**Kick-off: round mobile robot chassis**

Integrators who build delivery, guide and disinfection robots want a ready self-driving base to which they can bolt their own shelf, screen or lamp. We will sell them a bare round robot chassis, 800 a year, for shops, offices and hospitals: indoors, hard floors, people all around.

**Targets**
- Carries 60 kg at 1 m/s, climbs 5° loaded, and crosses 5 mm steps at a crawl.
- Turns on the spot inside a 520 mm circle. At most 370 mm high and 32 kg, so that two people can lift it.
- Runs 15 hours of patrol and waiting on a charge, then docks by itself.
- Sees walls and legs ahead and to both sides, low obstacles and stairs.
- An emergency stop, or loss of power, halts it from 1 m/s within 0.5 m on the level, loaded, without software.
- People lean on the deck's rim with 300 N. That must neither bend nor tip it.
- Its state can be read from every side. A cup spilled on the deck must not reach the electronics.

**Fixed interfaces**
- Accessories: two fore-and-aft rows of ten M3 threads, 156 mm apart; three M4 threads 40 mm apart at front, rear and each side, 203 mm from the centre; four locating pins on 35 x 56 mm, 8 mm high, good for 100 N sideways; an M12 A-coded supply socket.
- Our dock: two contacts 115.5 and 137.5 mm above the floor, infrared beacon at 198 mm.

**Cost:** €2,400 a base for parts and labour, with tooling spread over four years.

**Shop:** we assemble, wire and test. Local suppliers cast, mould, thermoform, print, machine, stamp, extrude, weld, cut and fold sheet, bend tube, plate and paint. Motors, sensors and standard electronics come from catalogues, circuit boards to our own layout from a contract assembler.

---

**What a loaded ramp asks of two tyres**

1. *Load cases.* At the mass limit the robot weighs 32 + 60 = 92 kg, or 902 N. A 5° ramp takes 79 N, rolling at 2 % takes 18 N, and gaining 0.5 m/s² takes 46 N. That is 143 N, or 71 N a tyre. On a 140 mm wheel this means 5.0 N m briefly and 3.4 N m for a steady climb. A person leaning over one wheel adds up to 300 x (209.5 + 181)/362 = 324 N to that tyre.

**Keeping the drive tyres pressed down**

2. *Rockers, no springs.* Two drive wheels on the centre line turn the robot on the spot; four casters steady it.
   - Six rigidly mounted wheels lose: a 5 mm step under the casters can lift the drive tyres.
   - Sprung drive wheels lose too. At a friction of 0.4 each tyre needs 71/0.4 = 178 N. Two such springs push with 356 N and would lift the empty 314 N robot off its casters.
   - Instead, a rocker on each side pairs the drive wheel with the rear caster. It pivots 48 mm behind the axle and 85 mm ahead of the caster's swivel, so tyre load follows payload. The tyres take 116/164 x 117/165 = 50 % of a centred load driving forward, and 180/228 x 53/101 = 41 % in reverse. At full load on the level that leaves at least 186 N a tyre.
   - Rubber stops allow -7° to +6.5°. The smaller angle still moves the wheel 48 sin 6.5° + 0.53 x 85 sin 6.5° = 10.5 mm against the casters' plane.

3. *Direct-drive hub motors.* An in-line gearmotor of this power is about 120 mm long. It would end 42 mm from the centre, where the battery belongs. A hub motor also saves the gearbox's cost.
   - The catalogue rates this class at 7 N m and 15 N m peak. At 16 kPa of lasting air-gap shear I count on 2π x 43.5² x 24 mm³ x 16 kPa = 4.6 N m, against 3.4 needed.
   - At 820°/s the wheel runs 1.0 m/s.

4. *Wheel overhang.* The worst tyre load is 0.50 x 902/2 + 324 = 550 N.
   - It acts 45 mm outside the clamp: 25 N m on a 16 mm C45 axle with an 8 mm bore and a flat, about 70 MPa.
   - About the carrier's middle it makes 34 N m, and the rear caster's 550 x 48/117 = 226 N, 38 mm inward, takes back 9. The outer of two bushes 21 mm apart then bears 25/0.021 + 776/2 = 1.6 kN, or 12 MPa.
   - The 12 mm pivot pin sits in both walls of a 3 mm S355 wheel box, and a cross beam ties the two boxes together.
   - For cost, one box serves either side, and the right caster arm is the left one turned over.

**Seeing out under a loaded deck**

5. *A scanner in an open gap.* On the deck, a lidar would take the payload's place; in the shell's front it would see only ahead. It stands 146 mm ahead of centre and looks through a 27.7 mm gap between drum and deck. Four 40 mm posts carry the deck. Seen from the lidar, their outermost edge lies 43° from dead astern, so 270° stays clear.

6. *A stiff deck without front posts.* Two 2.28 mm steel plates stand 21.7 mm apart on standoffs, which also hold the accessory threads. Two aluminium ribs run forward over the side posts. A 300 N lean at the front puts 27 N m on each rib at its drilled section, about 35 MPa. The gap between the plates also holds the LED tape and a full ring of opal acrylic. The ring ends 0.3 mm short of the deck and carries nothing.

7. *Low obstacles and stairs.* A depth camera looks 15° down through a dark window in a flat facet. Four infrared drop sensors back it up.

**Fifteen hours, and a stop without software**

8. *Battery.* 740 Wh over 15 hours allows 49 W on average. Lead-acid at 35 Wh/kg would weigh 21 kg; the lithium pack weighs 4.6 kg. It sits low in the middle and comes out downward, since frames and wheels close the sides.

9. *Stopping.* The button has two normally closed contacts. One drops the driver's enable and two relays that short the motor phases; the other cuts the motor rail and the payload socket. A dead supply also drops the relays.

**A round shell for 800 a year**

10. *Moulded ABS in segments.* A one-piece drum needs a very large tool. Thermoformed panels need trimming and bonded bosses. I split the shell at four seams into panels and skirts; each pair of sides shares a tool, and snap-on strips hide the screws.

11. *Leads that move.* Each motor lead leaves through its axle and is clipped to the frame with slack for the rocker. Stop and supply leads run down inside the rear posts. The rear shell's six leads share one plug and a service loop.

**Making**
- Plates, frames, boxes, pan, guard, shelves, arms: laser-cut and, where needed, folded; the wheel boxes' corners are then TIG-welded. No press tools; clinch nuts where sheet is too thin to tap.
- Hubs, motor covers, axles, pivot pins, posts: turned. Carriers: milled, with axle groove and pivot bore in one set-up.
- Panels, skirts, seam strips, recess tray: injection-moulded, with draft and even walls. Tyres: moulded rubber.
- Deck ribs: sawn extrusion. Windows: laser-cut acrylic. Light ring: acrylic bent hot. Foam: die-cut.
- Power and docking boards: made to our layout by the contract assembler.
- Bought: motor parts, bearings, casters, battery, driver, computer, sensors, switches.

**Assembly**
1. Build the hub motors, clamp them in their carriers and pin these into the wheel boxes.
2. Fit both boxes under the base plate, then cross beam, caster arms, side frames and casters.
3. Fit drop sensors, battery guard, electronics shelves, sensor bracket, uprights and inner cover.
4. Fit LED tape and light ring to the lower deck. While it stands off, press the foam plug, round the ring's lead, into the left side post. Bolt the lower deck through the posts to the frames, then add tray and deck.
5. Fit the skirts and the rear shell, plugging it in while it stands off.
6. Lift in the battery on its pan, plug it in through the left frame, then fit panels and strips.

For service, strips and side panels come off first. The battery is unplugged before its pan is lowered.

**Check against the brief**
- 520 mm circle: met, 459 mm over the charging strips and 478 mm over the front casters. These swing their wheels out to √(82² + 148²) + 32 + 37.5 = 239 mm from the centre, 14 mm past the shell. Whether the contact edge fits into the 21 mm between them and the circle's 260 mm must be checked.
- 370 mm high: met, 328 mm over the pins. 32 kg: met as drawn, 28 kg estimated, which leaves 4 kg for hub brakes and contact edge; their mass has to be worked out.
- 60 kg, 1 m/s and the 5° climb: to be tested, above all motor heating and the tyres' grip when reversing uphill. The rated 820°/s gives 1.0 m/s with no margin for a tyre squeezed by the load, so a faster winding must be chosen.
- 5 mm step: to be tested, at 0.1 m/s. To climb it the drive tyres need a grip of √(70² − 65²)/65 = 0.40, all that I count on, so a grippier rubber must be found.
- 15 hours, and docking by itself: to be tested. The 12 V side takes up to 12 x 2.8 = 34 W of the 49; whether the rest covers driving and an accessory has to be worked out.
- Stop within 0.5 m: to be tested; I expect 0.3 to 0.4 m, but about 0.7 m down a 5° ramp.
- 300 N on the rim: **missed for tipping** at the rear, where 60 to 70 N rocks the empty body back onto its stops. How far the rear casters must move back, and how close the stops can come before a 5 mm step lifts the tyres, has to be worked out. The front casters swivel 148 mm ahead of the centre. At 133 mm, like the rear ones, and trailing inward, they would let the empty robot tip at 275 x 101/108.5 = 256 N; as placed, it takes 275 x 116/93.5 = 341 N, with weight and balance point still to be checked on the scales. At the very edge, 225 mm out, 275 x 116/109 = 293 N tips it, a miss too: the front casters must move further out. The sides have yet to be worked out. Bending is to be tested.
- 100 N on a pin: to be tested. The long pin sees 3.2 N m at its root, about 230 MPa. This pulls its M3 screw with at least 3.2/0.0027 = 1.2 kN, so the screw's class and preload must be fixed.
- Sight ahead and to both sides, low obstacles and stairs: to be tested. The drop sensors alone are in time only below 0.3 m/s, so the computer keeps the robot below that speed where the camera sees no floor or the map has a stair. Halting at a touch, which people all around call for, is **missed**: there is no bumper. A pressure-sensitive edge round the skirts, outside the casters' swing, low enough to meet a shoe and open across the dock's width and at the sonars, must trip the stop circuit. From 1 m/s the robot still runs on 0.3 to 0.4 m after a touch, so near people its speed must drop until it stops within the edge's squeeze.
- State visible all round: to be tested; eight rim standoffs may shade the ring.
- Spill: to be tested. Foam closes the rear posts. The standoffs under the payload threads are closed at the foot, since open ones would drip onto the inner cover; an accessory's screw may reach 11 mm below the deck's top. Water that creeps between the plates could enter the left side post, so a slit foam plug closes its bore, round the light ring's lead. Drips from the lower deck can still run over the inner cover into the 4 mm gap round the lidar, which needs a raised collar.
- Accessory and dock interfaces: met in size and place, with M3 rows 156 mm apart, M4 threads 203 mm out, pins on 35 x 56 mm, 8 mm high, contacts at 115.5 and 137.5 mm and the infrared window at 198 mm.
- Cost: not costed. Parts, labour and tooling, spread over 4 x 800 = 3,200 bases, must be summed against €2,400. Direct drive, shared left and right pieces, and sheet without press tools serve it.

Other trade-offs: 60 kg must not sit more than about 65 mm behind the centre. On a 5° slope a centred load's centre of gravity should stay within about 0.1 m of the deck, an estimate to be tested. Loaded shelves sit higher, so the stance, front and rear, must be worked out for them too, emergency stops included. Holding on a ramp with the drives off is **missed**: the loaded robot creeps down. Each hub needs a spring-applied brake, released by power, for at least 79 x 0.07/2 = 2.8 N m; it takes room and current, and both have to be worked out. The robot must be raised to change its battery, whose top has to come down 222 mm to clear the wheels. A welded stand comes with each base and holds it while hands are underneath: it carries the six wheels 250 mm above the floor, keeps them from rolling and is open below the battery. The payload comes off before two people lift the robot onto it, since together they weigh up to 92 kg.

**Open points**

The model that follows has none of these changes yet.
- Before its release: casters and stops, stance under loaded shelves, hub brakes, contact edge, motor winding, tyre rubber, lidar collar, pin screw, energy and cost.
- Before delivery: speed limit near people, drawing of the stand.

design.py (build123d, millimetres) builds the pieces and their assembly, and ends with product, the parts list, where each made piece names the folder of its shop programs. Its other words: bodies: what moves as one, the first standing still; joins: how the copies of a body hold; joints: a tree, each at 0 in the pose drawn; holds_by: the pair that keeps a setting, or hand, or load; stops: copies that meet at the end of a range; rolls: how it runs on the floor; cables: drawn only; order: each copy with the way it comes from, and how far; show: about six seconds of the product at work; along: threaded on before the wire is fixed; carries: the load of its use; yearly: how many are made in a year; spec: the ratings, loads, sizes and flows of such a product; drives: what moves each axis; tools: tool points with their payload. Part 1 of 3:

FILE: design.py
"""Round self-driving robot chassis: two hub motors on rockers, four casters, a lidar gap and a lit payload deck."""
import math
from functools import cache

from build123d import *


# Sheet gauges
THIN, SHEET, PLATE, THICK, HEAVY = 1.52, 1.9, 2.28, 3.04, 7.94
EDGE_BREAK = 0.3  # on the rims and cut-outs of the four round plates, and on the motor cover's rim
CLEAR = {2.5: 2.9, 3: 3.4, 4: 4.5, 5: 5.5, 6: 6.6}  # ISO 273 clearance holes
CLINCH = {3: (4.2, 6.3, 1.5), 4: (5.4, 7.9, 2), 5: (6.4, 8.7, 2), 6: (8.7, 11, 4)}  # self-clinching nuts: shank, body, height
STANDOFF = {2.5: 4.2, 3: 4.2, 4: 7.1}  # self-clinching standoffs: barrel
BLIND_THREAD = 9.5  # depth of thread in the standoffs that are closed at the foot
SUNK_HEAD = {2.5: (4.7, 1.5), 3: (5.6, 1.65), 4: (7.5, 2.2)}  # DIN 965 heads: diameter, height
SUNK_SEAT = {2.5: (2.9, 5.5), 3: (3.4, 6.3), 4: (5.4, 8.4)}  # their holes and countersinks, two thirds of the plate deep

# Deck
R = 225
DECK_Z = 320
SPACER_L = 24
DECK_UNDER = DECK_Z - PLATE
LOWER_Z = DECK_UNDER - SPACER_L
LOWER_TOP = LOWER_Z + PLATE
DECK_ROOM, DECK_PLAY = DECK_UNDER - LOWER_TOP, 0.3  # ring, carrier and tray stand this much short of the deck
RING_H, RING_T, RING_GAP = DECK_ROOM - DECK_PLAY, 3, 0.1  # the gap in degrees
RIM_R = 219.5
RIM_SCREWS = [(RIM_R * math.cos(k * math.pi / 4), RIM_R * math.sin(k * math.pi / 4)) for k in range(8)]
RIB_X, RIB_PITCH, SPACER_R = 135, 90, 180
SPACERS = [(0, s * y) for s in (1, -1) for y in (RIB_PITCH, SPACER_R)] + [(s * SPACER_R, 0) for s in (1, -1)]
RIB_TOP_SCREWS = [(s * RIB_X, y) for s in (1, -1) for y in (-RIB_PITCH, RIB_PITCH)]
RIB_W, RIB_WALL, RIB_FLANGE, RIB_MOUTH, RIB_ENDS, RIB_LOW_YS = 14, 2, 6, 4.6, (-138, 110), (-125, -30, 100)
RIB_LOW_SCREWS = [(s * RIB_X, y) for s in (1, -1) for y in RIB_LOW_YS]
PAYLOAD_M3 = [(x, -129 + 48 * k + step) for x in (-93.5, 62.5) for k in range(5) for step in (0, 17.5)]
PAYLOAD_M4 = [p for s in (203, -203) for k in (-40, 0, 40) for p in ((s, k), (k, s))]
PIN_D, PIN_H, PIN_THREAD = 5.4, 8, 6
*DECK_PINS, LONG_PIN = [(x, y) for y in (62.5, 118.5) for x in (125.5, 90.5)]
RECESS_X, RECESS_Y, RECESS_R, TRAY_WALL = 78, 130, 33, 2
GASKET_D, GASKET_T, GASKET_GAP, GASKET_PIN = 46, 3, 2, 5  # foam rings, squeezed by a third, shut the rear posts and the long pin's hole against a spill
TRAY_FLOOR = LOWER_TOP + GASKET_GAP + TRAY_WALL
TRAY_SCREWS = [(s * 35, RECESS_Y) for s in (1, -1)]
TRAY_POST, TRAY_FOOT, TRAY_GATE, TRAY_CORNER = 6, 9, 4, TRAY_WALL / 2
BAND_R, BAND_T, BAND_GAP, BAND_TURN = 211, 1.21, 3, 45  # carrier of the LED tape; its gap and the gap's place in degrees
BAND_TABS, BAND_TAB_W, BAND_TAB_H = (70, 160, 250, 340), 8, 2

# Posts, inner cover and lidar
DRUM_Z = 266
FRAME_Z = DRUM_Z - PLATE
POST_D, POST_BORE, POST_H, POST_CHAMFER = 40, 24, LOWER_Z - DRUM_Z, 0.3
POST_BOLT = (POST_D + POST_BORE) / 4
SIDE_POST, REAR_POST = (120, 10), (RECESS_X, RECESS_Y)
POSTS = [(s * x, y) for x, y in (SIDE_POST, REAR_POST) for s in (1, -1)]
POST_BOLTS = [(x, y + s * POST_BOLT) for x, y in POSTS for s in (1, -1)]
POST_PLUG = (25, 3, 20, 0.5)  # foam plug in the left side post: outside, bore for the light ring's lead, length, slit
POST_WAY, CABLE_HOLE, CABLE_POSTS = 23, 17.5, [POSTS[0], *POSTS[2:]]  # ways through the plates that the leads' plugs pass
COVER_GAP, COVER_SCREW_R = 0.6, 200
LIDAR_Y, LIDAR_D, LIDAR_HOLE = -146, 74, 82
LIDAR_Z, LIDAR_H, LIDAR_PCD = 228, 64, 56
BUTTON_AT, BUTTON_D, BUTTON_HEAD_H = (122, 153), 19, 3
STOP_D, STOP_HEAD, STOP_RISE, STOP_TRAVEL = 16, 30, 21, 4

# Shell; each piece is built facing -y
WALL, EDGE_DRAFT = 3, 0.08
SEAM, SEAM_GAP = 55, 0.4  # degrees from the front and the rear
SEAMS = [SEAM, 180 - SEAM, 180 + SEAM, -SEAM]
SKIRT_Z, BELT_Z, DIP_Z, DIP_X, DIP_R = 75, 119, 98, (62, 100), 45
LAP, LEDGE_W = 3, 7
GATE_W, GATE_T, GATE_LAND, GATE_POCKET = 9, 1.2, 12, (16, 1.6, 1)  # a panel's gate lies on the inner half of its lower edge, over a pocket in the skirt (width, depth, height)
STRIP_W, STRIP_Z, STRIP_T, STRIP_GAP = 21, 234.5, 2, 0.3
STRIP_GATE, STRIP_GATE_Z = (2, 2, 1.2), BELT_Z + LAP / 2  # lug for the strip's gate, in the free corner behind the panel's lip
LAND_R, LAND_T, LAND_W = 221, 2.5, 11.5  # screw land under a seam strip
LAND_ROOT, LAND_CORNER = 4, 0.6  # radii where the land leaves the wall, inside and under the strip
PANEL_SCREW_T, PANEL_SCREW_ZS, HOOK_ZS, HOOK_OFFSET, HOOK_W, HOOK_T, HOOK_BARB = 5.8, (150, 200), (134, 216), 1.5, 6, 1.1, 0.65
PANEL_SCREWS = [(s * PANEL_SCREW_T, z) for s in (1, -1) for z in PANEL_SCREW_ZS]
FACET_Z, FACET_LEAN = 207, 9
VISOR_TOP, VISOR_HALF, VISOR_CORNER, VISOR_CHIN, PANE_T = 254, 60.5, 6, 43, 1.5
PORT_Z, PORT_W, PORT_H, PORT_SCREW = 243.5, 11.5, 10, 11
PORT_L, PORT_EARS = 19, 12
EYE_Z, EYE_W, EYE_H, EYE_SUNK = 198, 36, 44, 2
DOCK_BOARD, DOCK_BOARD_R, DOCK_SCREW = (64, 26), 210, 27
PAD_Z, PAD_W, PAD_H, PAD_R, PAD_RISE, PAD_EDGE = 128, 106, 56, 17, 3, 7
PAD_CORE = (PAD_W - 8, PAD_H - 6, PAD_R - 2)
CONTACT_L, CONTACT_W, CONTACT_ZS = 83, 10, (115.5, 137.5)
STUD_X, STUD_L, STUD_SEAT_R, STUD_NUT = 25, 10, 222.8, (3, 5.5, 2.4)
SONAR_X, SONAR_Z, SONAR_BEZEL, SONAR_D, SONAR_L, SONAR_SEAT_R = 15.5, 88.5, 22, 19, 16, 223.5
SONAR_GRIP, SONAR_BARB = 0.15, (3, 0.7)  # the rubber sleeve's oversize, and its barb's depth and height
LUG_W, LUG_T, LUG_DRAFT, LUG_SCREW_R, END_LUGS, SIDE_LUGS = 16, 3, 0.6, 208, (-140, -45, 45, 140), (-92, 92)
BOARD_T = 1.6

# Casters
CASTER_X, CASTER_Y, CASTER_TRAIL, CASTER_D, CASTER_W = 82, 133, 32, 75, 31
FRONT_CASTER_Y = 148  # further out than the rear ones, against tipping over the front rim
CASTER_H, CASTER_PLATE, CASTER_HOLES, CASTER_T, CASTER_RACE, CASTER_RACE_H = 100, (77, 67), (61.5, 51.5), 2.5, 50, 9
CASTER_HUB, CASTER_AXLE, CASTER_HEX, CASTER_HEAD, CASTER_NUT, CASTER_TIP = 41, 8, 13, 5.3, 6.5, 9

# Hub motor; its pieces are built along z, outward from the tyre's inner face
WHEEL_D, WHEEL_X, TYRE_W, TYRE_CROWN, TYRE_ROUND = 140, 162, 38, 7, 6
AXLE_Z = WHEEL_D / 2
HUB_D, HUB_LIP, HUB_L, HUB_DISC = 114, 118, 49, 86
ROTOR_D, MAGNET_D, AIR_GAP, STACK, TEETH, MAGNETS = 98, 87, 0.5, (8, 32), 27, 30
YOKE_D, COIL_RS, COIL_END, SPIDER = 52, (30.5, 40), 4.5, (20, 32)
HALLS, HALL_PITCH = 3, 3 * 360 / TEETH  # one Hall sensor for each phase, on the middle tooth of a group of three; degrees
HUB_ROOM_D, HUB_ROOM_Z, HUB_RELIEF_D, HUB_PCD, HUB_SCREWS, HUB_THREAD = 93, 37.5, 22, 106, 6, 10
MOTOR_COVER_T, SPIGOT_H, BOSS_D, BOSS_ENDS = 5, 1.5, 41, (-13, 5)
INNER_BEARING, OUTER_BEARING, SEAL = (17, 35, 10, 22.8), (12, 28, 8, 17.1), (17, 30, 7)  # 6003, 6001 and a DIN 3760 seal
HUB_SEAT, COVER_SEAT = OUTER_BEARING[1] - 0.02, INNER_BEARING[1] - 0.02  # N7, for the outer rings that turn
AXLE_D, AXLE_NECK, AXLE_FLAT, AXLE_BORE, COLLAR_D, STATOR_FLAT = 16, 15, 7, 8, 21, 7.8
LEAD_D, LEAD_HOLE, LEAD_Z, LEAD_SLANT = 6, 7, 2.2, 45  # three cores of 1 mm2 and seven of 0.14; the slanted hole meets the bore at LEAD_Z
LEAD_SPOT_D, LEAD_SPOT_AT = 8, 10.5  # spot face on which the slanted hole's drill starts, and how far along the hole it lies
BOND, SHIM = 0.05, 0.5  # play of the bonded seats on the diameter; the shim is picked to leave the bearings 0.05 of end float
LEAD_BUSH = (LEAD_D + 0.2, LEAD_HOLE - BOND, 14, 2)  # bore, outside, length and start of the sleeving that keeps the lead off the slanted hole's edges
KEY_D, KEY_L, KEY_R, KEY_FIT = 3, 8, 47.7, 0.03  # pins that drive the hub from the magnet ring's keyways

BOX_XS, BOX_HALF, BOX_Z = (92, 140), 62, 31
BOX_FLANGE, BOX_SCREWS, BOX_INNER_TOP, BOX_GAP, AXLE_WAY, AXLE_WAY_Z = 22, [(x, s * 75) for x in (107, 130) for s in (1, -1)], 62, 0.4, 26, 66
BOX_SEAM_L, BOX_SEAM_DEEP = 20, 2  # length, upward from the corner's relief, and depth of the box's four weld seams
PIVOT_Y, PIVOT_Z, PIVOT_BOSS, ROCK = 48, 47.5, 10, (-7, 6.5)
PIVOT_D, PIVOT_HEAD, PIVOT_SPIGOT, PIVOT_FIT, PIVOT_FLOAT, PIVOT_THREAD, PIVOT_CHAMFER = 12, 16, 8, 0.04, 0.1, 12, 0.5
TOMMY_D, TOMMY_Z = 3, 7  # a bar through this hole holds the pin while its screw is tightened
BUSH_D, BUSH_L, BUSH_FLANGE, BUSH_WALL, BUSH_LEAD = 14, 12, 20, 1, 0.6  # flanged composite bush
CARRIER_W, CARRIER_NOSE, CARRIER_NOSE_TOP, CARRIER_R = 32, 22, 88, 8
CARRIER_X = BOX_XS[1] - THICK - PIVOT_FLOAT - BUSH_WALL - CARRIER_W / 2
CLAMP_TOP, CLAMP_GAP, CLAMP_SCREWS, CARRIER_THREAD = AXLE_Z - AXLE_FLAT, 0.5, (14, 27), 16  # at 4.5 N m on its screws the clamp holds 70 N m
CARRIER_Z = CLAMP_TOP + CLAMP_GAP
TONGUE, BUFFER_Y, BUFFER_DS, BUFFER_STUD, BUMP_H, DROOP_H = 52, -41, (20, 16), 8, 25, 10  # the clamp plate's tongue swings between rubber stops
ARM_SPACER, ARM_SEAT, ARM_SCREWS, ARM_WINDOW, ARM_R = (6.4, 12, 10), (8, 50), (14, 24), (42, 32), 6
ARM_Z = CASTER_H + ARM_SPACER[2]
BEAM_ZS, BEAM_SCREWS = (60, 90), [(x, z) for x in (104, 130) for z in (67, 83)]  # it ties the boxes together against the wheels' overhang
AXLE_END = CARRIER_X - CARRIER_W / 2 - WHEEL_X

# Frame
BASE_Z, BASE_R = CASTER_H, 217
BASE_TOP = BASE_Z + THICK
WEB_X, WEB_HALF, WEB_TOP, FOOT_X = 100, 186, 254, 77
WEB_IN = WEB_X - PLATE
FOOT_SCREWS, WEB_NOTCH = [(86, y) for y in (-88, -22, 22, 74)], (86, 135)  # the caster arm swings in the notch
TAB_HALF, TAB_REACH = 32, 22  # seats of the posts
FRAME_WINDOWS = {"ring lead": (4, 226, 24, 24), "battery plug": (64, 210, 68, 60), "fuses": (142, 224, 68, 32), "driver plugs": (142, 173, 68, 28), "motor lead": (-2, 139, 76, 42),
                 "computer leads": (-76, 178, 44, 116), "computer plugs": (-142, 170, 68, 76)}  # y, z, length, height
CUT_OUT_R, LEAD_WAY, SONAR_WAY, DROP_HOLE = 6, (166, 24), (52, 60), 8
CARRIER_WAY, CASTER_WAY, CASTER_WAY_R, NUT_WAY = (-14, 61), (84, 88), 10, (172, 12)
FORK_WAY, ARM_WAY = (100, 46), (CARRIER_W + 4, 32)  # the rear fork swivels and its arm dips here while a rubber stop is squeezed
CLIP_W, CLIP_T, CLIP_REACH, CLIP_END, CLIP_LEGS = 10, 1.2, 11, 16, 2.6  # nylon P-clip for a 6 mm lead
CLIP_X, MOTOR_CLIP, SUPPLY_CLIP = WEB_X + CLIP_T + LEAD_D / 2, (62, 144), (-36, 222)  # y and z of the lead; the screw is above it
VENT_W, BASE_VENTS, SHELF_VENTS = 8, (5, 16, 64), (6, 20, 56)  # count, pitch, length
UPRIGHT_R, UPRIGHT_W, UPRIGHT_TAB, UPRIGHT_SCREW = LAND_R - LAND_T, 30, 32, (8, 195)
HOOK_CATCH = UPRIGHT_R - SHEET + 0.02
BATTERY, BATTERY_Y, BATTERY_PLAY, PAN_Z, FOAM, FOAM_GAP = (130, 130, 140), -8, 1, 67, 6, 4  # the pads are squeezed by a third
BATTERY_Z = PAN_Z + PLATE + FOAM_GAP
GUARD_W, BATTERY_FLANGE, PAN_NOTCH = 90, 88, 76
FOAM_PAD, FOAM_CORNER = (GUARD_W, BATTERY[1] - 10), 5
GUARD_TOP = BATTERY_Z + BATTERY[2] + FOAM_GAP + SHEET
GUARD_STUDS, PAN_SCREWS = ([(s * x, BATTERY_Y + t * y) for s in (1, -1) for t in (1, -1)] for x, y in ((30, 79), (80, 50)))
ROUTER_Y, ROUTER, IMU_Y, IMU, EAR = -38, (58, 58, 22), 15, (36, 30, 12), 5
SHELF_Y, SHELF_D, SHELF_LIP, SHELF_SCREW, SHELF_ZS = 142, 88, 18, (22, 10), (153, 204, 128)
UNIT, UNIT_HOLES, UNIT_POST, UNIT_BODY, UNIT_EAR = (150, 80), (140, 70), 8, 128, 2
DRIVER_H, COMPUTER_H, PORT_PITCH, PORT_ROWS = 31, 45, 22, (17, 33)
BRACKET_YS, BRACKET_SCREW_YS, LIP_Y, LIP_W, LIP_L = (-176, -110), (-160, -124), -194, 76, 22
CAMERA, CAMERA_UP, CAMERA_SCREW, CAMERA_DIP = (60, 17, 12), 13, 22, 15  # it looks down by CAMERA_DIP degrees, and sees the floor from 0.25 m ahead
FRONT_DROP, FLANK_DROP, DROP, DROP_SCREW = (19, -196), (160, -86), (14, 14, 12), 11
DROPS = [(s * x, y) for x, y in (FRONT_DROP, FLANK_DROP) for s in (1, -1)]
# Plugs on the power board, from its middle
PLUGS = {"battery": (52, -31), "driver": (-52, -31), "can": (-68, -12), "stop": (-68, 8), "computer": (-52, 18), "button": (67, 12), "ring": (68, -16), "payload": (67.5, -1),
         "left brake": (67, 24), "right brake": (-67, 24), "rear": (14, 32)}
DOCK_PLUG = (0, -8)

# Sealed M12 payload socket with female contacts
SOCKET_THREAD, SOCKET_FLANGE, SOCKET_FACE, SOCKET_TAIL, SOCKET_CUP, SOCKET_NUT = 16, 20, 4, 15, 4, (19, 3)
SOCKET_MATE, SOCKET_CORE, SOCKET_DEEP, SOCKET_PIN, SOCKET_PCD, SOCKET_KEY = 12, 8.4, 9, 1, 5.5, (0.7, 0.9)

# Crimp ring terminals of the charging strips
RING_TERMINAL_HOLE = 3.2  # hole in the ring
RING_TERMINAL_B = 5.7  # ring's outer diameter
RING_TERMINAL_T = 0.75  # ring thickness
RING_TERMINAL_F = 5  # from the stud's axis to the sleeve
RING_TERMINAL_H = 10  # sleeve length
RING_TERMINAL_BARREL = 3.3  # barrel's outer diameter; its bore is BARREL - 2 T
RING_TERMINAL_BARRELL = 4.8  # barrel length
RING_TERMINAL_SLEEVE = 4.3  # sleeve diameter before crimping

LOW = (Align.CENTER, Align.CENTER, Align.MIN)
HIGH = (Align.CENTER, Align.CENTER, Align.MAX)
FLIP = Rot(180, 0, 0)
SIDES = [Rot(0, 0, 0), Rot(0, 0, 180)]
HUBS = [side * Pos(WHEEL_X, 0, AXLE_Z) * Rot(0, 90, 0) for side in SIDES]
CARRIERS = [Pos(s * CARRIER_X, 0) for s in (1, -1)]
CASTERS = [Pos(s * CASTER_X, y, CASTER_H) * Rot(0, 0, turn) for y, turn in ((-FRONT_CASTER_Y, 0), (CASTER_Y, 180)) for s in (1, -1)]
FRONT_CASTER_BOLTS, REAR_CASTER_BOLTS = ([tuple(Pos(s * CASTER_X, y).position + p.position)[:2] for s in (1, -1) for p in GridLocations(*CASTER_HOLES, 2, 2)] for y in (-FRONT_CASTER_Y, CASTER_Y))
ARM_BOLTS = [(p.position.X, sum(ARM_SEAT) / 2 + p.position.Y) for p in GridLocations(*ARM_SCREWS, 2, 2)]
BEAM_BOLTS = [(s * x, z) for s in (1, -1) for x, z in BEAM_SCREWS]
SHELVES = [Pos(0, s * SHELF_Y, z) for s, z in zip((1, 1, -1), SHELF_ZS)]
SEATS = [shelf * Pos(0, 0, UNIT_POST - THIN) for shelf in SHELVES]
UNIT_SCREWS = [(s * UNIT_HOLES[0] / 2, t * UNIT_HOLES[1] / 2) for s in (1, -1) for t in (1, -1)]
SHELF_BOLTS = [(shelf.position.Y + s * SHELF_SCREW[0], shelf.position.Z - SHELF_SCREW[1]) for shelf in SHELVES for s in (1, -1)]
BRACKET_BOLTS = [(y, LIDAR_Z - SHELF_SCREW[1] - 1) for y in BRACKET_SCREW_YS]
CLIP_BOLTS = [(y, z + CLIP_REACH) for y, z in (MOTOR_CLIP, SUPPLY_CLIP)]
DECK_POSTS = {4: SPACERS + PAYLOAD_M4, 3: PAYLOAD_M3 + DECK_PINS, 2.5: RIM_SCREWS}  # standoffs under the deck's holes carry their threads
DECK_HOLES = [(3.2, DECK_POSTS[3]), (4.3, PAYLOAD_M4)]  # ISO 273, fine
UPRIGHT_FEET = [(s * UPRIGHT_SCREW[0], -UPRIGHT_SCREW[1]) for s in (1, -1)]
GUARD_POSTS = [(s * (w / 2 + EAR), y) for y, w in ((ROUTER_Y, ROUTER[0]), (IMU_Y, IMU[0])) for s in (1, -1)]
LIDAR_SCREWS = [(LIDAR_PCD / 2 * math.sin(a), LIDAR_PCD / 2 * math.cos(a)) for a in (math.pi / 3, math.pi, -math.pi / 3)]
DROP_SCREWS = [(x + s * DROP_SCREW, y) for x, y in DROPS for s in (1, -1)]
LIP = Pos(0, LIP_Y, LIDAR_Z) * Rot(90 + CAMERA_DIP, 0, 0)
CAMERA_SEAT = LIP * Pos(0, CAMERA_UP, SHEET)
FACET = Plane((0, -R, FACET_Z), x_dir=(1, 0, 0), z_dir=(0, -math.cos(math.radians(FACET_LEAN)), math.sin(math.radians(FACET_LEAN))))
REAR = SIDES[1]
SHELL_TURNS = [Rot(0, 0, a) for a in (0, 180, 90, -90)]
FOOT_BOLTS = [(s * x, y) for s in (1, -1) for x, y in FOOT_SCREWS]
BOX_BOLTS = [(side * Pos(*p)).position for side in SIDES for p in BOX_SCREWS]
UPRIGHT_BOLTS = [(Rot(0, 0, a) * Pos(*p)).position for a in SEAMS for p in UPRIGHT_FEET]
COVER_BOLTS = [(Rot(0, 0, a) * Pos(0, -COVER_SCREW_R)).position for a in SEAMS]


def behind(r, x):
    """y of the circle r at x, on the side of -y."""
    return -math.sqrt(r * r - x * x)


LUG_BOLTS = [(turn * Pos(x, behind(LUG_SCREW_R, x))).position for turn, xs in zip(SHELL_TURNS, (END_LUGS, END_LUGS, SIDE_LUGS, SIDE_LUGS)) for x in xs]


def facing(r, x=0, z=0, turn=0):
    """A plane that faces outward, r from the axis; turn is counted from the front."""
    return Plane(Rot(0, 0, turn) * Location(Plane((x, -r, z), x_dir=(1, 0, 0), z_dir=(0, -1, 0))))


def on_web(side, x, y, z):
    """A place on a side frame, with z pointing outward."""
    return Pos(side * x, y, z) * Rot(0, 90 * side, 0)


def folded(t, *corners):
    """Section of a sheet that lies to the left of the line through the corners, bent with an inside radius of t."""
    line = [Vector(*c) for c in corners]
    ways = [(b - a).normalized() for a, b in zip(line, line[1:])]
    left = [Vector(-w.Y, w.X) for w in ways]
    other = [p + (a + b) * (t / (1 + a.dot(b))) for p, a, b in zip(line, left[:1] + left, left + left[-1:])]
    with BuildSketch() as section:
        add(Face(Wire.make_polygon(line + other[::-1])))
        for p, q, a, b in zip(line[1:], other[1:], ways, ways[1:]):
            outer, inner = (p, q) if a.cross(b).Z > 0 else (q, p)
            fillet(section.vertices().sort_by_distance(inner)[0], t)
            fillet(section.vertices().sort_by_distance(outer)[0], 2 * t)
    return section.sketch


def across(section, x0, x1):
    """Extrudes a section in y and z from x0 to x1."""
    with BuildPart() as prism:
        extrude(Plane.YZ.offset(x0) * section, amount=x1 - x0, dir=(1, 0, 0))
    return prism.part


def along(section, y0, y1):
    """Extrudes a section in x and z from y0 to y1."""
    with BuildPart() as prism:
        extrude(Plane.XZ.offset(-y0) * section, amount=y1 - y0, dir=(0, 1, 0))
    return prism.part


def turned(*profile):
    """Revolves a profile of (r, z) about z."""
    with BuildPart() as piece:
        with BuildSketch(Plane.XZ):
            add(Face(Wire.make_polygon([Vector(*p) for p in profile])))
        revolve(axis=Axis.Z)
    return piece.part


def make_sleeve(inner, outer, length, z=0):
    with BuildPart() as sleeve:
        with BuildSketch(Plane.XY.offset(z)):
            Circle(outer / 2)
            Circle(inner / 2, mode=Mode.SUBTRACT)
        extrude(amount=length)
    return sleeve.part


# ---------------------------------------------------------------- deck
def sunk_seat(d):
    return [size / 2 for size in SUNK_SEAT[d]]


def make_deck():
    with BuildPart() as deck:
        with BuildSketch():
            Circle(R)
            with Locations((0, RECESS_Y)):
                SlotCenterToCenter(2 * RECESS_X, 2 * RECESS_R, mode=Mode.SUBTRACT)
            for d, places in DECK_HOLES:
                with Locations(*places):
                    Circle(d / 2, mode=Mode.SUBTRACT)
        extrude(amount=-PLATE)
        for d, places in ((4, SPACERS + RIB_TOP_SCREWS), (2.5, RIM_SCREWS)):
            with Locations(*places):
                CounterSinkHole(*sunk_seat(d), counter_sink_angle=90)
    return deck.part


def make_lower_deck():
    with BuildPart() as plate:
        with BuildSketch():
            Circle(R)
            for d, places in (*[(STANDOFF[d], places) for d, places in DECK_POSTS.items()], (STANDOFF[3], TRAY_SCREWS), (POST_WAY, CABLE_POSTS), (TRAY_GATE + 2, [(0, RECESS_Y)])):
                with Locations(*places):
                    Circle(d / 2, mode=Mode.SUBTRACT)
            with Locations(*[Rot(0, 0, a + BAND_TURN) * Pos(BAND_R + BAND_T / 2, 0) for a in BAND_TABS]):
                Rectangle(PLATE, BAND_TAB_W + 0.5, mode=Mode.SUBTRACT)
        extrude(amount=-PLATE)
        with Locations(*POST_BOLTS, *[Pos(x, y, -PLATE) * FLIP for x, y in RIB_LOW_SCREWS]):
            CounterSinkHole(*sunk_seat(4), depth=PLATE, counter_sink_angle=90)
        with Locations(Pos(*LONG_PIN, -PLATE) * FLIP):
            CounterSinkHole(*sunk_seat(3), depth=PLATE, counter_sink_angle=90)
    return plate.part


def make_deck_rib():
    with BuildPart() as rib:
        with BuildSketch(Plane.XZ.offset(-RIB_ENDS[1])):
            with Locations((0, DECK_ROOM / 2)):
                Rectangle(RIB_W, DECK_ROOM)
                Rectangle(RIB_W - 2 * RIB_WALL, DECK_ROOM - 2 * RIB_FLANGE, mode=Mode.SUBTRACT)
        extrude(amount=RIB_ENDS[1] - RIB_ENDS[0])
        with Locations(*[Pos(0, s * RIB_PITCH, DECK_ROOM) for s in (1, -1)], *[Pos(0, y) * FLIP for y in RIB_LOW_YS]):
            CounterSinkHole(2, RIB_MOUTH / 2, depth=RIB_FLANGE + 1, counter_sink_angle=90)
    return rib.part


def hoop(r, t, z0, z1, gap):
    """A rolled strip whose ends stand gap degrees apart, about +x."""
    with BuildPart() as strip:
        with BuildSketch(Plane.XZ.rotated((0, 0, gap / 2))):
            with Locations((r + t / 2, (z0 + z1) / 2)):
                Rectangle(t, z1 - z0)
        revolve(axis=Axis.Z, revolution_arc=360 - gap)
    return strip.part


def make_light_ring():
    return hoop(R - RING_T, RING_T, 0, RING_H, RING_GAP)


def make_led_carrier():
    with BuildPart() as carrier:
        add(hoop(BAND_R, BAND_T, 0, RING_H, BAND_GAP))
        tab = hoop(BAND_R, BAND_T, -BAND_TAB_H, 0, 360 - math.degrees(BAND_TAB_W / BAND_R))
        for a in BAND_TABS:
            add(tab, rotation=(0, 0, a + 180))
    return carrier.part


def make_led_tape():
    return hoop(BAND_R + BAND_T, 1.6, RING_H / 2 - 5, RING_H / 2 + 5, BAND_GAP)


def tray_plan(z, r):
    with BuildSketch(Plane((0, RECESS_Y, z))) as plan:
        SlotCenterToCenter(2 * RECESS_X, 2 * r)
    return plan.sketch


def make_recess_tray():
    height = RING_H - GASKET_GAP
    lean = height * math.tan(math.radians(1))
    with BuildPart() as tray:
        extrude(tray_plan(GASKET_GAP, RECESS_R + TRAY_WALL - lean), amount=height, taper=-1)
        fillet(tray.edges().group_by(Axis.Z)[0], TRAY_CORNER + TRAY_WALL)
        extrude(tray_plan(RING_H, RECESS_R), amount=TRAY_WALL - height, taper=1, mode=Mode.SUBTRACT)
        fillet(tray.faces().filter_by(Plane.XY).sort_by(Axis.Z)[1].edges(), TRAY_CORNER)
        with Locations(*TRAY_SCREWS):  # feet that set the gaskets' squeeze
            Cylinder(TRAY_FOOT / 2, GASKET_GAP, align=LOW)
        with Locations((0, RECESS_Y)):  # the stub of the sprue stands over a hole in the lower deck
            Cylinder(TRAY_GATE / 2, GASKET_GAP, align=LOW)
        for d, places in ((STOP_D + 0.2, [POSTS[3]]), (SOCKET_THREAD + 0.2, [POSTS[2]]), (STANDOFF[3] + 0.4, TRAY_SCREWS), (PIN_D + 1, [LONG_PIN])):
            with Locations(*places):
                Hole(d / 2)
    return tray.part


GASKET_HOLES = [(POST_WAY, (0, 0)), (GASKET_PIN, (LONG_PIN[0] - RECESS_X, LONG_PIN[1] - RECESS_Y))]


def make_tray_gasket():
    with BuildPart() as gasket:
        with BuildSketch():
            Circle(GASKET_D / 2)
            for d, place in GASKET_HOLES:
                with Locations(place):
                    Circle(d / 2, mode=Mode.SUBTRACT)
        extrude(amount=GASKET_T)
    return gasket.part


def make_post():
    with BuildPart() as post:
        add(make_sleeve(POST_BORE, POST_D, POST_H))
        chamfer([e for e in post.edges().filter_by(GeomType.CIRCLE) if e.radius > POST_BOLT], POST_CHAMFER)
        with Locations((0, POST_BOLT), (0, -POST_BOLT)):
            Hole(CLEAR[4] / 2)
    return post.part


def make_post_plug():  # the slit lets it go round the lead, and closes when the post squeezes it
    outside, bore, length, slit = POST_PLUG
    with BuildPart() as foam:
        add(make_sleeve(bore, outside, length))
        Box(outside, slit, 3 * length, align=(Align.MIN, Align.CENTER, Align.CENTER), mode=Mode.SUBTRACT)
    return foam.part


def make_inner_cover():
    chord = R - (DRUM_Z - FACET_Z) * math.tan(math.radians(FACET_LEAN)) - WALL - COVER_GAP
    with BuildPart() as cover:
        with BuildSketch():
            Circle(R - WALL - COVER_GAP)
            with Locations((0, -chord - R)):
                Rectangle(2 * R, 2 * R, mode=Mode.SUBTRACT)
            for d, places in ((LIDAR_HOLE, [(0, LIDAR_Y)]), (BUTTON_D + 0.2, [BUTTON_AT]), (CLEAR[4], POST_BOLTS), (POST_WAY, CABLE_POSTS)):
                with Locations(*places):
                    Circle(d / 2, mode=Mode.SUBTRACT)
        extrude(amount=-PLATE)
        with Locations(*COVER_BOLTS):
            CounterSinkHole(*sunk_seat(4), counter_sink_angle=90)
    return cover.part


# ---------------------------------------------------------------- shell
def drum(r, z0=SKIRT_Z, z1=DRUM_Z):
    with BuildPart() as body:
        with Locations((0, 0, z0)):
            Cylinder(r, z1 - z0, align=LOW, rotation=(0, 0, 90))
    return body.part


def sector(half):
    """All that lies between the two seams of a shell piece."""
    apex, a = SEAM_GAP / 2 / math.sin(math.radians(half)), math.radians(half)
    with BuildPart() as wedge:
        with BuildSketch():
            Polygon((0, -apex), (-2 * R * math.sin(a), -apex - 2 * R * math.cos(a)), (2 * R * math.sin(a), -apex - 2 * R * math.cos(a)), align=None)
        extrude(amount=DECK_Z)
    return wedge.part


def under_belt(dips, rise=0):
    """All that lies under the line on which panel and skirt meet; over the wheels it dips."""
    near, far = DIP_X
    dip = [(far, BELT_Z + rise), (near, DIP_Z + rise), (-near, DIP_Z + rise), (-far, BELT_Z + rise)] if dips else []
    with BuildSketch() as side:
        Polygon((-R, 0), (R, 0), (R, BELT_Z + rise), *dip, (-R, BELT_Z + rise), align=None)
        if dips:
            fillet([v for v in side.vertices() if abs(v.X) < R - 1], DIP_R)
    return along(side.sketch, -R - 20, 0)


def before_facet(depth=0):
    """All that lies in front of the leaning facet, or of a plane depth behind it."""
    with BuildPart() as slab:
        with BuildSketch(FACET.offset(-depth)):
            Rectangle(2 * R, 2 * R)
        extrude(amount=40)
    return slab.part


@cache
def pad_body():
    """The raised pad of the charging strips."""
    with BuildPart() as pad:
        with BuildSketch(facing(R - 20, z=PAD_Z)):
            RectangleRounded(PAD_W, PAD_H, PAD_R)
        extrude(amount=30)
        add(drum(R + PAD_RISE), mode=Mode.INTERSECT)
        crown = pad.faces().sort_by(Axis.Y)[0]
        chamfer(crown.edges(), PAD_EDGE, PAD_RISE + 0.3, reference=crown)
        add(drum(R - 1), mode=Mode.SUBTRACT)
    return pad.part


def wall(half, pad=False):
    """The shell's wall between two seams, from the skirt's hem to the rim."""
    with BuildPart() as shell:
        add(turned((R, SKIRT_Z), (R, DRUM_Z), (R - WALL, DRUM_Z - EDGE_DRAFT), (R - WALL, SKIRT_Z + EDGE_DRAFT)), rotation=(0, 0, 90))
        add(sector(half), mode=Mode.INTERSECT)
        if pad:
            add(pad_body())
            with BuildPart(mode=Mode.SUBTRACT):  # cored out from behind
                with BuildSketch(facing(R - 15, z=PAD_Z)):
                    RectangleRounded(*PAD_CORE)
                extrude(amount=20, taper=10)
                add(drum(R + PAD_RISE - WALL), mode=Mode.INTERSECT)
            with BuildSketch(facing(STUD_SEAT_R, z=PAD_Z - 1.5)):  # flat seats for the studs' nuts
                with Locations((STUD_X, 0), (-STUD_X, 0)):
                    RectangleRounded(8, 31, 2)
            extrude(amount=2.2)
            with BuildSketch(facing(R - 10)):
                with Locations(*[(s * STUD_X, z) for s in (1, -1) for z in CONTACT_ZS]):
                    Circle(CLEAR[3] / 2)
            extrude(amount=20, mode=Mode.SUBTRACT)
    return shell.part


def strip_outline(plane, grow, z0):
    with BuildSketch(plane) as outline:
        with Locations((0, STRIP_Z - STRIP_W / 2)):
            Circle(STRIP_W / 2 + grow)
        with Locations((0, z0)):
            Rectangle(STRIP_W + 2 * grow, STRIP_Z - STRIP_W / 2 - z0, align=(Align.CENTER, Align.MIN))
    return outline.sketch


def seam_pocket(turn):
    with BuildPart() as pocket:
        floor = facing(LAND_R, turn=turn)
        extrude(strip_outline(floor, STRIP_GAP, BELT_Z - 1), amount=10)
        fillet(pocket.faces().sort_by(Axis(floor.origin, floor.z_dir))[0].edges(), LAND_CORNER)
    return pocket.part


def gate_place(dips, pad):
    """The middle of the line on which panel and skirt meet, on the inside of the wall."""
    return facing(R - WALL + PAD_RISE * pad, z=DIP_Z if dips else BELT_Z)


def ledge_section(r):
    """Section of the ledge under the inner cover, on a wall whose inside lies at r."""
    with BuildSketch() as section:
        Polygon((r - LEDGE_W, FRAME_Z - 3), (r + 1, FRAME_Z - 3.4), (r + 1, FRAME_Z - 0.6), (r - LEDGE_W, FRAME_Z - 1), align=None)
    return section.sketch


def panel(half, dips=False, pad=False):
    """A white panel: wall, ledge under the cover, lap on the skirt, and a screw land at each seam."""
    with BuildPart() as shell:
        add(wall(half, pad))
        add(under_belt(dips), mode=Mode.SUBTRACT)
        with BuildPart(mode=Mode.SUBTRACT):
            add(under_belt(dips, LAP + 0.2))
            add(drum(R - WALL / 2 + 0.1), mode=Mode.INTERSECT)
            with Locations(gate_place(dips, pad)):  # the wall keeps its full thickness over the gate
                Box(GATE_LAND, 4 * LAP, 4 * WALL, mode=Mode.SUBTRACT)
        span = half - math.degrees((UPRIGHT_W / 2 + 2) / (R - WALL - LEDGE_W))
        revolve(Plane.XZ.rotated((0, 0, -90 - span)) * ledge_section(R - WALL), Axis.Z, 2 * span)
        for s in (1, -1):
            seam = facing(UPRIGHT_R, turn=s * half)
            heel = seam.from_local_coords((-s * LAND_W, 0, 0))
            toe = heel + Vector(-s * 0.05, -1) * (4.5 / math.cos(math.radians(half + 3)))  # the step runs with the mould's pull
            corners = [seam.from_local_coords((-s * SEAM_GAP / 2, 0, depth)) for depth in (5, 0)] + [heel, toe]
            extrude(Pos(0, 0, BELT_Z + LAP + 1) * Face(Wire.make_polygon(corners)), amount=STRIP_Z - STRIP_W / 2 - BELT_Z - LAP - 1, dir=(0, 0, 1))
            fillet(shell.edges().filter_by(Axis.Z).sort_by_distance(toe + Vector(0, 0, PANEL_SCREW_ZS[0]))[0], LAND_ROOT)
            add(seam_pocket(s * half), mode=Mode.SUBTRACT)
            with BuildSketch(seam):
                with Locations(*PANEL_SCREWS):
                    Circle(CLEAR[3] / 2)
                with Locations(*[(0, z) for z in HOOK_ZS]):
                    Rectangle(HOOK_W + 1, 6)
            extrude(amount=LAND_T, mode=Mode.SUBTRACT)
    return shell.part


def visor_outline(plane, grow=0):
    """The shield shape of the front window, on a plane whose origin is the facet's tip."""
    top = (VISOR_TOP - FACET_Z) / math.cos(math.radians(FACET_LEAN))
    with BuildSketch(plane) as outline:
        Polygon((VISOR_HALF, top), (-VISOR_HALF, top), (0, top - VISOR_HALF), align=None)
        fillet(outline.vertices().group_by(Axis.Y)[-1], VISOR_CORNER)
        fillet(outline.vertices().sort_by(Axis.Y)[0], VISOR_CHIN)
        if grow:
            offset(amount=grow)
    return outline.sketch


def visor_pocket():
    with BuildPart() as pocket:
        extrude(visor_outline(FACET.offset(-PANE_T), 0.3), amount=8, dir=(0, -1, 0))
        extrude(visor_outline(FACET.offset(-PANE_T), -3), amount=WALL - PANE_T + 0.1, dir=(0, 1, 0))
    return pocket.part


def make_front_panel():
    facet_r = R - (FRAME_Z - FACET_Z) * math.tan(math.radians(FACET_LEAN)) - WALL
    with BuildPart() as shell:
        add(panel(SEAM))
        with BuildPart():
            add(before_facet(WALL))
            add(across(Rot(0, 180, 0) * ledge_section(facet_r + 0.3), -R, R))
            add(drum(R - 1, FACET_Z - 30), mode=Mode.INTERSECT)
        add(before_facet(), mode=Mode.SUBTRACT)
        add(visor_pocket(), mode=Mode.SUBTRACT)
    return shell.part


def eye_outline(plane, grow=0):
    """The rear window: straight sides, bulged top and bottom."""
    w, h = EYE_W / 2 + grow, EYE_H / 2 + grow
    with BuildSketch(plane) as outline:
        with BuildLine():
            for s in (1, -1):
                ThreePointArc((s * w, s * (h - 3)), (0, s * h), (-s * w, s * (h - 3)))
                Line((s * w, s * (h - 3)), (s * w, -s * (h - 3)))
        make_face()
        fillet(outline.vertices(), 6 + grow)
    return outline.sketch


def eye_pocket():
    with BuildPart() as pocket:
        loft([eye_outline(facing(R - EYE_SUNK, z=EYE_Z), 0.2), eye_outline(facing(R + 0.5, z=EYE_Z), 5)], ruled=True)
        extrude(eye_outline(facing(R - EYE_SUNK, z=EYE_Z), 0.2), amount=-PANE_T)
    return pocket.part


def make_rear_panel():
    seat = R - EYE_SUNK - PANE_T - 2
    with BuildPart() as shell:
        add(panel(SEAM, pad=True))
        loft([eye_outline(facing(seat, z=EYE_Z), 1), eye_outline(facing(R - WALL + 0.3, z=EYE_Z), 4)], ruled=True)
        for r, x, z in ((DOCK_BOARD_R, DOCK_SCREW, EYE_Z), (R - PORT_EARS, PORT_SCREW, PORT_Z)):  # screw bosses
            with Locations(facing(r, x, z), facing(r, -x, z)):
                Cone(2.8, 3.1, -behind(R - 1.5, x) - r, align=LOW)
                Cone(1.2, 1.08, -behind(R - WALL, x) - r, align=LOW, mode=Mode.SUBTRACT)
        add(eye_pocket(), mode=Mode.SUBTRACT)
        extrude(eye_outline(facing(seat - 1, z=EYE_Z), -3), amount=6, mode=Mode.SUBTRACT)
        with Locations(facing(R, z=PORT_Z)):
            Box(PORT_W + 0.4, PORT_H + 0.4, 4 * WALL, mode=Mode.SUBTRACT)
    return shell.part


def make_side_panel():
    return panel(90 - SEAM, dips=True)


def gate_pocket(dips, pad):  # room in the skirt for the stub of the panel's gate
    width, depth, height = GATE_POCKET
    with BuildPart() as pocket:
        with Locations(gate_place(dips, pad) * Pos(0, -height, depth)):
            Box(width, 2 * LAP, WALL, align=(Align.CENTER, Align.MIN, Align.MAX))
    return pocket.part


def skirt(half, lugs, dips=False, pad=False):
    """A grey skirt: wall, tongue behind the panel, and slotted lugs under the base plate."""
    whole = wall(half, pad)
    with BuildPart() as shell:
        add(whole)
        add(under_belt(dips), mode=Mode.INTERSECT)
        with BuildPart():
            add(whole)
            add(under_belt(dips, LAP), mode=Mode.INTERSECT)
            add(drum(R - WALL / 2 - 0.1), mode=Mode.INTERSECT)
            with Locations(*[facing(R, z=BELT_Z, turn=s * half) for s in (1, -1)], *[facing(R, z=BELT_Z)] * pad):
                Box(STRIP_W + 2, 8 * LAP, 20, mode=Mode.SUBTRACT)
            if pad:
                with Locations(facing(R, z=BELT_Z)):
                    Box(PAD_W, 8 * LAP, 30, mode=Mode.SUBTRACT)
        add(gate_pocket(dips, pad), mode=Mode.SUBTRACT)
        with BuildPart():
            for x in lugs:
                y = behind(LUG_SCREW_R, x)
                thinner = 2 * 18 * math.tan(math.radians(LUG_DRAFT))
                with BuildSketch(facing(-y - 6, x, BASE_Z - LUG_T / 2)):
                    Rectangle(LUG_W, LUG_T - thinner)
                extrude(amount=40, taper=-LUG_DRAFT)
                with BuildSketch(Plane.XY.offset(BASE_Z)):
                    with Locations((x, y + 10)):
                        SlotCenterToCenter(20, CLEAR[4], rotation=90)
                extrude(amount=-LUG_T, mode=Mode.SUBTRACT)
            add(drum(R - WALL + 0.5), mode=Mode.INTERSECT)
    return shell.part


def make_front_skirt():
    return skirt(SEAM, END_LUGS)


def sonar_seats():
    with BuildPart() as seats:
        with Locations(*[facing(SONAR_SEAT_R, s * SONAR_X, SONAR_Z) for s in (1, -1)]):
            Cylinder(SONAR_BEZEL / 2 + 0.2, 4, align=LOW)
    return seats.part

def make_rear_skirt():
    with BuildPart() as shell:
        add(skirt(SEAM, END_LUGS, pad=True))
        add(sonar_seats(), mode=Mode.SUBTRACT)
        with Locations(*[facing(R, s * SONAR_X, SONAR_Z) for s in (1, -1)]):
            Cylinder(SONAR_D / 2, 4 * WALL, mode=Mode.SUBTRACT)
    return shell.part


def make_side_skirt():
    return skirt(90 - SEAM, SIDE_LUGS, dips=True)


def make_seam_strip():
    back, catch = R - STRIP_T, HOOK_CATCH
    with BuildPart() as strip:
        extrude(strip_outline(facing(back), 0, BELT_Z + 0.2), amount=2 * STRIP_T)
        add(drum(R), mode=Mode.INTERSECT)
        with Locations(facing(R, z=BELT_Z)):  # pry notch
            Box(15, 2.8, 4 * STRIP_T, mode=Mode.SUBTRACT)
        with Locations(*[facing(back, s * (STRIP_W / 2 - 1), sum(HOOK_ZS) / 2) for s in (1, -1)]):  # ribs that stand on the lands
            Box(1.2, HOOK_ZS[1] - HOOK_ZS[0] + 14, back - LAND_R, align=HIGH)
        with Locations(facing(back, STRIP_W / 2, STRIP_GATE_Z)):
            Box(*STRIP_GATE, align=(Align.MAX, Align.CENTER, Align.MAX))
        for s, z in zip((-1, 1), HOOK_ZS):  # snap hooks; their 45 degree catch takes up the stack's scatter and lets go when pried
            hook = [(-back - 0.5, 0), (-catch, 0), (-catch + HOOK_BARB, HOOK_BARB), (-catch + 1, HOOK_BARB), (-catch + 3, -0.4), (-catch + 3, -HOOK_T + 0.15), (-back - 0.5, -HOOK_T)]
            add(across(Face(Wire.make_polygon([(y, z + s * (HOOK_OFFSET + h)) for y, h in hook])), -HOOK_W / 2, HOOK_W / 2))
    return strip.part


def make_front_window():
    with BuildPart() as pane:
        extrude(visor_outline(Plane.XY), amount=-PANE_T)
    return pane.part


def make_rear_window():
    with BuildPart() as pane:
        extrude(eye_outline(Plane.XY), amount=-PANE_T)
    return pane.part


def make_charging_strip():
    with BuildPart() as strip:
        with BuildSketch(facing(R - 5)):
            SlotOverall(CONTACT_L, CONTACT_W)
        extrude(amount=15)
        add(drum(R + PAD_RISE + THIN, -10, 10), mode=Mode.INTERSECT)
        add(drum(R + PAD_RISE, -10, 10), mode=Mode.SUBTRACT)
    return strip.part


def make_contact_stud():  # its head lies on the strip's curved back
    with BuildPart() as stud:
        with Locations(facing(-behind(R + PAD_RISE, STUD_X) - STUD_L, STUD_X)):
            Cylinder(1.5, STUD_L + 1, align=LOW)
        add(drum(R + PAD_RISE, -10, 10), mode=Mode.INTERSECT)
    return stud.part


# ---------------------------------------------------------------- frame
def vents(count, pitch, length):
    with BuildSketch() as row:
        with GridLocations(pitch, 0, count, 1):
            SlotOverall(length, VENT_W, rotation=90)
    return row.sketch


def make_base_plate():
    hatch = [size + 2 * (BATTERY_PLAY + 1.5) for size in BATTERY[:2]]
    with BuildPart() as base:
        with BuildSketch():
            Circle(BASE_R)
            with Locations((0, BATTERY_Y)):
                RectangleRounded(*hatch, 2, mode=Mode.SUBTRACT)
            RectangleRounded(*LEAD_WAY, CUT_OUT_R, mode=Mode.SUBTRACT)  # ways of the motor leads
            for s in (1, -1):
                for x, (front, back) in ((WEB_X - 0.5, CARRIER_WAY), (BOX_XS[1] + 4, (-WHEEL_D / 2 - 6, WHEEL_D / 2 + 6))):  # ways of the carrier and the wheel
                    with Locations((s * (x + BASE_R / 2), (front + back) / 2)):
                        RectangleRounded(BASE_R, back - front, CUT_OUT_R, mode=Mode.SUBTRACT)
                with Locations((s * CASTER_X, CASTER_Y)):
                    RectangleRounded(*CASTER_WAY, CASTER_WAY_R, mode=Mode.SUBTRACT)
                    RectangleRounded(*FORK_WAY, CASTER_WAY_R, mode=Mode.SUBTRACT)
                with Locations((s * CARRIER_X, CASTER_Y - CASTER_WAY[1] / 2)):
                    RectangleRounded(*ARM_WAY, CUT_OUT_R, align=(Align.CENTER, Align.MIN), mode=Mode.SUBTRACT)
            with Locations((0, BASE_R)):  # way of the sonar leads
                RectangleRounded(*SONAR_WAY, CUT_OUT_R, mode=Mode.SUBTRACT)
            with Locations((0, -CASTER_Y - 5)):  # air for the computer
                add(vents(*BASE_VENTS), mode=Mode.SUBTRACT)
            for d, places in ((CLINCH[6][0], FRONT_CASTER_BOLTS + [(s * CARRIER_X, BUFFER_Y) for s in (1, -1)]), (CLINCH[5][0], FOOT_BOLTS + BOX_BOLTS + PAN_SCREWS), (5, GUARD_STUDS),
                              (CLINCH[4][0], LUG_BOLTS), (CLEAR[4], UPRIGHT_BOLTS), (3, DROP_SCREWS), (DROP_HOLE, DROPS)):
                with Locations(*places):
                    Circle(d / 2, mode=Mode.SUBTRACT)
        extrude(amount=THICK)
    return base.part


def make_left_frame():
    with BuildPart() as frame:
        add(along(folded(PLATE, (FOOT_X, BASE_TOP), (WEB_X, BASE_TOP), (WEB_X, WEB_TOP)), -WEB_HALF, WEB_HALF))
        add(along(folded(PLATE, (WEB_X, WEB_TOP), (WEB_X, FRAME_Z), (REAR_POST[0] - TAB_REACH, FRAME_Z)), REAR_POST[1] - TAB_HALF, REAR_POST[1] + TAB_HALF))
        add(along(folded(PLATE, (SIDE_POST[0] + TAB_REACH, FRAME_Z), (WEB_IN, FRAME_Z), (WEB_IN, WEB_TOP)), SIDE_POST[1] - TAB_HALF, SIDE_POST[1] + TAB_HALF))
        with BuildSketch(Plane.YZ.offset(WEB_X)):
            for y, z, w, h in FRAME_WINDOWS.values():
                with Locations((y, z)):
                    RectangleRounded(w, h, 8)
            with Locations(WEB_NOTCH):
                RectangleRounded(WEB_HALF, WEB_NOTCH[1], 4, align=(Align.MIN, Align.MAX))
            with Locations(*SHELF_BOLTS, *BRACKET_BOLTS, *CLIP_BOLTS):
                Circle(CLEAR[4] / 2)
        extrude(amount=FOOT_X - WEB_X, mode=Mode.SUBTRACT)
        with BuildSketch(Plane.XY.offset(BASE_TOP)):  # ways of the motor's lead and of the pan's nuts
            RectangleRounded(*LEAD_WAY, 3)
            with Locations(*[(0, y) for _, y in PAN_SCREWS[:2]]):
                RectangleRounded(*NUT_WAY, 3)
        extrude(amount=PLATE, mode=Mode.SUBTRACT)
        with Locations(*[(x, y, BASE_TOP + PLATE) for x, y in FOOT_SCREWS]):
            Hole(CLEAR[5] / 2, PLATE)
        for x, y in (SIDE_POST, REAR_POST):
            with Locations((x, y, FRAME_Z)):
                Hole(CABLE_HOLE / 2, PLATE)
                with Locations((0, POST_BOLT), (0, -POST_BOLT)):
                    Hole(CLINCH[4][0] / 2, PLATE)
    return frame.part


def make_right_frame():
    with BuildPart() as frame:
        add(mirror(make_left_frame(), Plane.YZ, mode=Mode.PRIVATE))
    return frame.part


def make_upright():
    tip = UPRIGHT_TAB - UPRIGHT_R
    with BuildPart() as upright:
        add(across(folded(SHEET, (tip, FRAME_Z), (-UPRIGHT_R, FRAME_Z), (-UPRIGHT_R, BASE_TOP), (tip, BASE_TOP)), -UPRIGHT_W / 2, UPRIGHT_W / 2))
        with BuildSketch(facing(UPRIGHT_R)):
            with Locations(*PANEL_SCREWS):
                Circle(CLINCH[3][0] / 2)
            with Locations(*[(0, z) for z in HOOK_ZS]):
                Rectangle(HOOK_W + 0.4, 2 * HOOK_OFFSET + 0.1)
        extrude(amount=-SHEET, mode=Mode.SUBTRACT)
        with Locations((0, -COVER_SCREW_R, FRAME_Z), *[(*p, BASE_TOP + SHEET) for p in UPRIGHT_FEET]):
            Hole(CLINCH[4][0] / 2, SHEET)
    return upright.part


def hat(t, half, z, flange, top):
    """Section of a pan that hangs from two flanges; half, z and top are its outside."""
    return folded(t, (-flange, top - t), (-half, top - t), (-half, z), (half, z), (half, top - t), (flange, top - t))


BOX_WALLS = [(BOX_XS[0], BOX_HALF, BOX_INNER_TOP, PIVOT_HEAD), (BOX_XS[1] - THICK, BOX_HALF - THICK - BOX_GAP, BASE_Z - 2, PIVOT_SPIGOT)]  # x, half length, top, seat of the pivot pin


def make_wheel_box():
    """It has the pivot's seats and the beam's holes at both ends, and so serves on both sides.
    Its four corners are TIG-welded from outside and dressed flush, so that the pivot's walls hang on the end walls; BOX_GAP is the seams' root gap."""
    (x0, x1), z = BOX_XS, BOX_Z
    relief = 2 * THICK + 1  # the corners are open where two bends meet
    with BuildPart() as box:
        add(across(hat(THICK, BOX_HALF, z, BOX_HALF + BOX_FLANGE, BASE_Z), x0 + THICK + BOX_GAP, x1))
        with Locations((x0, 0, z), (x1, 0, z)):
            Box(2 * relief, 2 * BOX_HALF + 2, 2 * relief, mode=Mode.SUBTRACT)
        add(along(folded(THICK, (x0, z + relief), (x0, z), (x1, z), (x1, z + relief)), relief - BOX_HALF, BOX_HALF - relief))
        for x, half, top, seat in BOX_WALLS:
            with BuildSketch(Plane.YZ.offset(x)):
                with Locations((0, z + relief)):
                    Rectangle(2 * half, top - z - relief, align=(Align.CENTER, Align.MIN))
                with Locations((0, AXLE_WAY_Z + 30)):  # way of the axle and its lead
                    SlotCenterToCenter(60, AXLE_WAY, rotation=90, mode=Mode.SUBTRACT)
                with Locations((PIVOT_Y, PIVOT_Z), (-PIVOT_Y, PIVOT_Z)):
                    Circle(seat / 2, mode=Mode.SUBTRACT)
            extrude(amount=THICK)
        with Locations(*[facing(0, x, z) for x, z in BEAM_SCREWS]):
            Hole(CLINCH[5][0] / 2)
        with Locations(*[(x, y, BASE_Z) for x, y in BOX_SCREWS]):
            Hole(CLEAR[5] / 2, THICK)
    return box.part


def make_cross_beam():
    with BuildPart() as beam:
        with BuildSketch():
            with Locations((0, sum(BEAM_ZS) / 2)):
                RectangleRounded(2 * BOX_XS[1], BEAM_ZS[1] - BEAM_ZS[0], 4)
            with Locations(*BEAM_BOLTS):
                Circle(CLEAR[5] / 2, mode=Mode.SUBTRACT)
        extrude(amount=THICK)
    return beam.part


def make_battery_pan():
    """Hangs under the base plate on four tabs, and comes down with the battery."""
    x, y = (size / 2 + BATTERY_PLAY + PLATE for size in BATTERY[:2])
    relief = 2 * PLATE + 1
    with BuildPart() as pan:
        with Locations((0, BATTERY_Y)):
            add(along(hat(PLATE, x, PAN_Z, BATTERY_FLANGE, BASE_Z), relief - y, y - relief))
            add(across(folded(PLATE, (-y, BASE_Z - 2), (-y, PAN_Z), (y, PAN_Z), (y, BASE_Z - 2)), relief - x, x - relief))
        with Locations((0, BATTERY_Y, BASE_Z)):  # ways of the motor leads
            Box(2 * BATTERY_FLANGE, PAN_NOTCH, 2 * relief + 4, mode=Mode.SUBTRACT)
        with Locations(*PAN_SCREWS):
            Hole(CLEAR[5] / 2)
    return pan.part


def make_battery_guard():
    y, z = BATTERY[1] / 2 + BATTERY_PLAY, BASE_TOP
    with BuildPart() as guard:
        with Locations((0, BATTERY_Y)):
            add(across(folded(SHEET, (-BATTERY_FLANGE, z), (-y, z), (-y, GUARD_TOP - SHEET), (y, GUARD_TOP - SHEET), (y, z), (BATTERY_FLANGE, z)), -GUARD_W / 2, GUARD_W / 2))
        for d, places in ((CLEAR[5], GUARD_STUDS), (STANDOFF[3], GUARD_POSTS)):
            with Locations(*places):
                Hole(d / 2)
    return guard.part


def make_battery_pad():
    with BuildPart() as pad:
        with BuildSketch():
            RectangleRounded(*FOAM_PAD, FOAM_CORNER)
        extrude(amount=FOAM)
    return pad.part


def span(t, lip):
    """Section of a shelf between the side frames, its top at z = 0."""
    x = WEB_IN
    return folded(t, (x, -lip), (x, 0), (-x, 0), (-x, -lip))


def make_shelf():
    with BuildPart() as shelf:
        add(along(span(THIN, SHELF_LIP), -SHELF_D / 2, SHELF_D / 2))
        with Locations(*UNIT_SCREWS):
            Hole(STANDOFF[3] / 2)
        extrude(vents(*SHELF_VENTS), amount=-THIN, mode=Mode.SUBTRACT)
        with Locations(*[on_web(1, 0, s * SHELF_SCREW[0], -SHELF_SCREW[1]) for s in (1, -1)]):
            Hole(CLINCH[4][0] / 2)
    return shelf.part


def make_sensor_bracket():
    knee, tip = LIP.position, (LIP * Pos(0, LIP_L)).position
    with BuildPart() as bracket:
        add(Pos(0, 0, LIDAR_Z) * along(span(SHEET, SHELF_LIP + 1), *BRACKET_YS))
        add(across(folded(SHEET, (BRACKET_YS[0], LIDAR_Z), (knee.Y, knee.Z), (tip.Y, tip.Z)), -LIP_W / 2, LIP_W / 2))
        with Locations(*[(x, LIDAR_Y + y, LIDAR_Z) for x, y in LIDAR_SCREWS], *[CAMERA_SEAT * Pos(s * CAMERA_SCREW, 0) for s in (1, -1)]):
            Hole(CLEAR[3] / 2, SHEET)
        with Locations(*[on_web(1, 0, y, z) for y, z in BRACKET_BOLTS]):
            Hole(CLINCH[4][0] / 2)
    return bracket.part


# ---------------------------------------------------------------- suspension
def carrier_outline():
    """In y and z: the block over the axle, the seat of the caster arm, and the leg down to the pivot."""
    leg, (front, back) = PIVOT_Y - PIVOT_BOSS, ARM_SEAT
    with BuildSketch() as outline:
        Polygon((-CARRIER_NOSE, CARRIER_Z), (leg, CARRIER_Z), (leg, PIVOT_Z), (back, PIVOT_Z), (back, ARM_Z), (front, ARM_Z), (-CARRIER_NOSE, CARRIER_NOSE_TOP), align=None)
        with Locations((PIVOT_Y, PIVOT_Z)):
            Circle(PIVOT_BOSS)
        fillet([outline.vertices().sort_by_distance(corner)[0] for corner in ((leg, CARRIER_Z), (back, PIVOT_Z + PIVOT_BOSS))], CARRIER_R)
        with Locations((0, AXLE_Z - 10)):
            SlotCenterToCenter(20, AXLE_D, rotation=90, mode=Mode.SUBTRACT)
    return outline.sketch


def make_carrier():
    with BuildPart() as carrier:
        add(across(carrier_outline(), -CARRIER_W / 2, CARRIER_W / 2))
        with Locations(*[on_web(s, CARRIER_W / 2, PIVOT_Y, PIVOT_Z) for s in (1, -1)]):
            CounterSinkHole(BUSH_D / 2, BUSH_D / 2 + BUSH_WALL, CARRIER_W, counter_sink_angle=90)
        with Locations(*[Pos(0, 0, CARRIER_Z) * p * FLIP for p in GridLocations(*CLAMP_SCREWS, 2, 2)], *[(x, y, ARM_Z) for x, y in ARM_BOLTS]):
            Hole(3, CARRIER_THREAD)
            Hole(2.5, CARRIER_THREAD + 3)
    return carrier.part
